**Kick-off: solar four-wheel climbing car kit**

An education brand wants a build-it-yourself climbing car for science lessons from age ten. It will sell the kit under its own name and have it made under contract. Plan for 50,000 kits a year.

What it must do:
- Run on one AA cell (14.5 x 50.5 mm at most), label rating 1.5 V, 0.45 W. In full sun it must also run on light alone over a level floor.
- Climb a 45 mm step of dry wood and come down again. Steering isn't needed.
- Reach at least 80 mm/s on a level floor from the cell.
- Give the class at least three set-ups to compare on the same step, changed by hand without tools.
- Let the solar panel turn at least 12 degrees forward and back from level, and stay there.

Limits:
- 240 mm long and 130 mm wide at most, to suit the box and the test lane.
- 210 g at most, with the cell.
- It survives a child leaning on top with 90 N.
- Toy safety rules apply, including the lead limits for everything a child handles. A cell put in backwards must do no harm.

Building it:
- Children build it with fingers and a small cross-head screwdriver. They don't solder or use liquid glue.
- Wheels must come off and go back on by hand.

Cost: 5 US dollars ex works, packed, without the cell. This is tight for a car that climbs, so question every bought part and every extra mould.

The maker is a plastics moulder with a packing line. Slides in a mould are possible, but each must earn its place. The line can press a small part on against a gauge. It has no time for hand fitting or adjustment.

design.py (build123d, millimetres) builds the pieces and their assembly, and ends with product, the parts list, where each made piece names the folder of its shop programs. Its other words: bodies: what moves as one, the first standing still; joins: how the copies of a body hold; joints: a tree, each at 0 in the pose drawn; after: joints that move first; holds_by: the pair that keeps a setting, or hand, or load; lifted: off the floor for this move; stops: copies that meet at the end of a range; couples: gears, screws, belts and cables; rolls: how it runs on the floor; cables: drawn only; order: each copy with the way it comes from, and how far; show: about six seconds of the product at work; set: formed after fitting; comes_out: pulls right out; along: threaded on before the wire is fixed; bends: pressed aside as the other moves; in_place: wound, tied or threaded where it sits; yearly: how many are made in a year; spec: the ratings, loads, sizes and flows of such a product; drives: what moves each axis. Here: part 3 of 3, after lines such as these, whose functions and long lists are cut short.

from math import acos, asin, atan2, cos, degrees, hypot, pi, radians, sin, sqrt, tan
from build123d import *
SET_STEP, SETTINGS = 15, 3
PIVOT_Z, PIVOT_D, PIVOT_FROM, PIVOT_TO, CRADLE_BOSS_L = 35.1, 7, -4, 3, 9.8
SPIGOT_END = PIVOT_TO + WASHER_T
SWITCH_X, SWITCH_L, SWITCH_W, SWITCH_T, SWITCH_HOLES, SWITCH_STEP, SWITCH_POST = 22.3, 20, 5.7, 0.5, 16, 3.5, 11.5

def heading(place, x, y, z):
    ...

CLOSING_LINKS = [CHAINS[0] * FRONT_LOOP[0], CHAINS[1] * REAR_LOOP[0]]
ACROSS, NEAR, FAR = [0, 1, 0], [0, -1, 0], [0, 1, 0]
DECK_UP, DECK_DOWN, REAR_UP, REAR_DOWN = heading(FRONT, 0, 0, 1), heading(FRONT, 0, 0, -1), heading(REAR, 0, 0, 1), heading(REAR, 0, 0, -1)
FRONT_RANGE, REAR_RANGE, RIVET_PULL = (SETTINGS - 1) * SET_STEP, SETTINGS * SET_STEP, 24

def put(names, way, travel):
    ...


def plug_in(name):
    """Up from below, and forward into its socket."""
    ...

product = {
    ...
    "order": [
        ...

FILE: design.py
        put("Adjuster-1", heading(Rot(0, -1, 0), 0, 0, 1), 45), put("Rivet-1, Rivet-2", FAR, 14),
        {"put": ["@panel"], "path": [[0, PIVOT_FROM - SPIGOT_END - 0.3, 0], [0, 0, 20]]}, put("Wave washer-1", FAR, 6), put("Pivot screw-1", FAR, 30), plug_in("Plug-2"),
        # The ring is held between the rails while the axle is pushed through it
        {"put": ["Axle ring-1"], "in_place": "threaded"},
        put("Axle-1", NEAR, 90), put("Axle-2", FAR, 90),
        put("Sprocket-1, Sprocket-2, Axle spacer-2", FAR, 35), put("Sprocket-3, Sprocket-4, Axle spacer-1", NEAR, 35),
        {"put": ["Front chain-1"], "in_place": "wound"}, {"put": ["Rear chain-1"], "in_place": "wound"},
        *[put(f"Chain link-{k}", heading(place, 0, -1, 0), 8) for k, place in enumerate(CLOSING_LINKS, 1)],
        put("Wheel-1, Wheel-3, Helper wheel-1", NEAR, 15), put("Wheel-2, Wheel-4, Helper wheel-2", FAR, 15),
        put("Tyre-1, Tyre-3", NEAR, 15), put("Tyre-2, Tyre-4", FAR, 15),
        put("Cell-1", DECK_UP, 20),
    ],
    "show": [
        {"move": {"selector": 2 * SWITCH_STEP}, "seconds": 0.3},
        {"move": {"drive": 360}, "seconds": 1.6, "steady": True},
        {"move": {"selector": SWITCH_STEP}, "seconds": 0.2},
        {"move": {"front rivet": RIVET_PULL, "rear rivet": RIVET_PULL}, "seconds": 0.3},
        {"move": {"front arch": SET_STEP, "rear arch": SET_STEP}, "seconds": 0.7},
        {"move": {"front arch": 0, "rear arch": 0}, "seconds": 0.6},
        {"move": {"front rivet": 0, "rear rivet": 0}, "seconds": 0.3},
        {"move": {"panel tilt": -18}, "seconds": 0.5},
        {"move": {"selector": 0}, "seconds": 0.2},
        {"move": {"drive": 720}, "seconds": 1.6, "steady": True},
    ],
    "spec": {"size": [215, 115, None], "grams": 176, "volts": 1.5, "watts": 0.45},
}
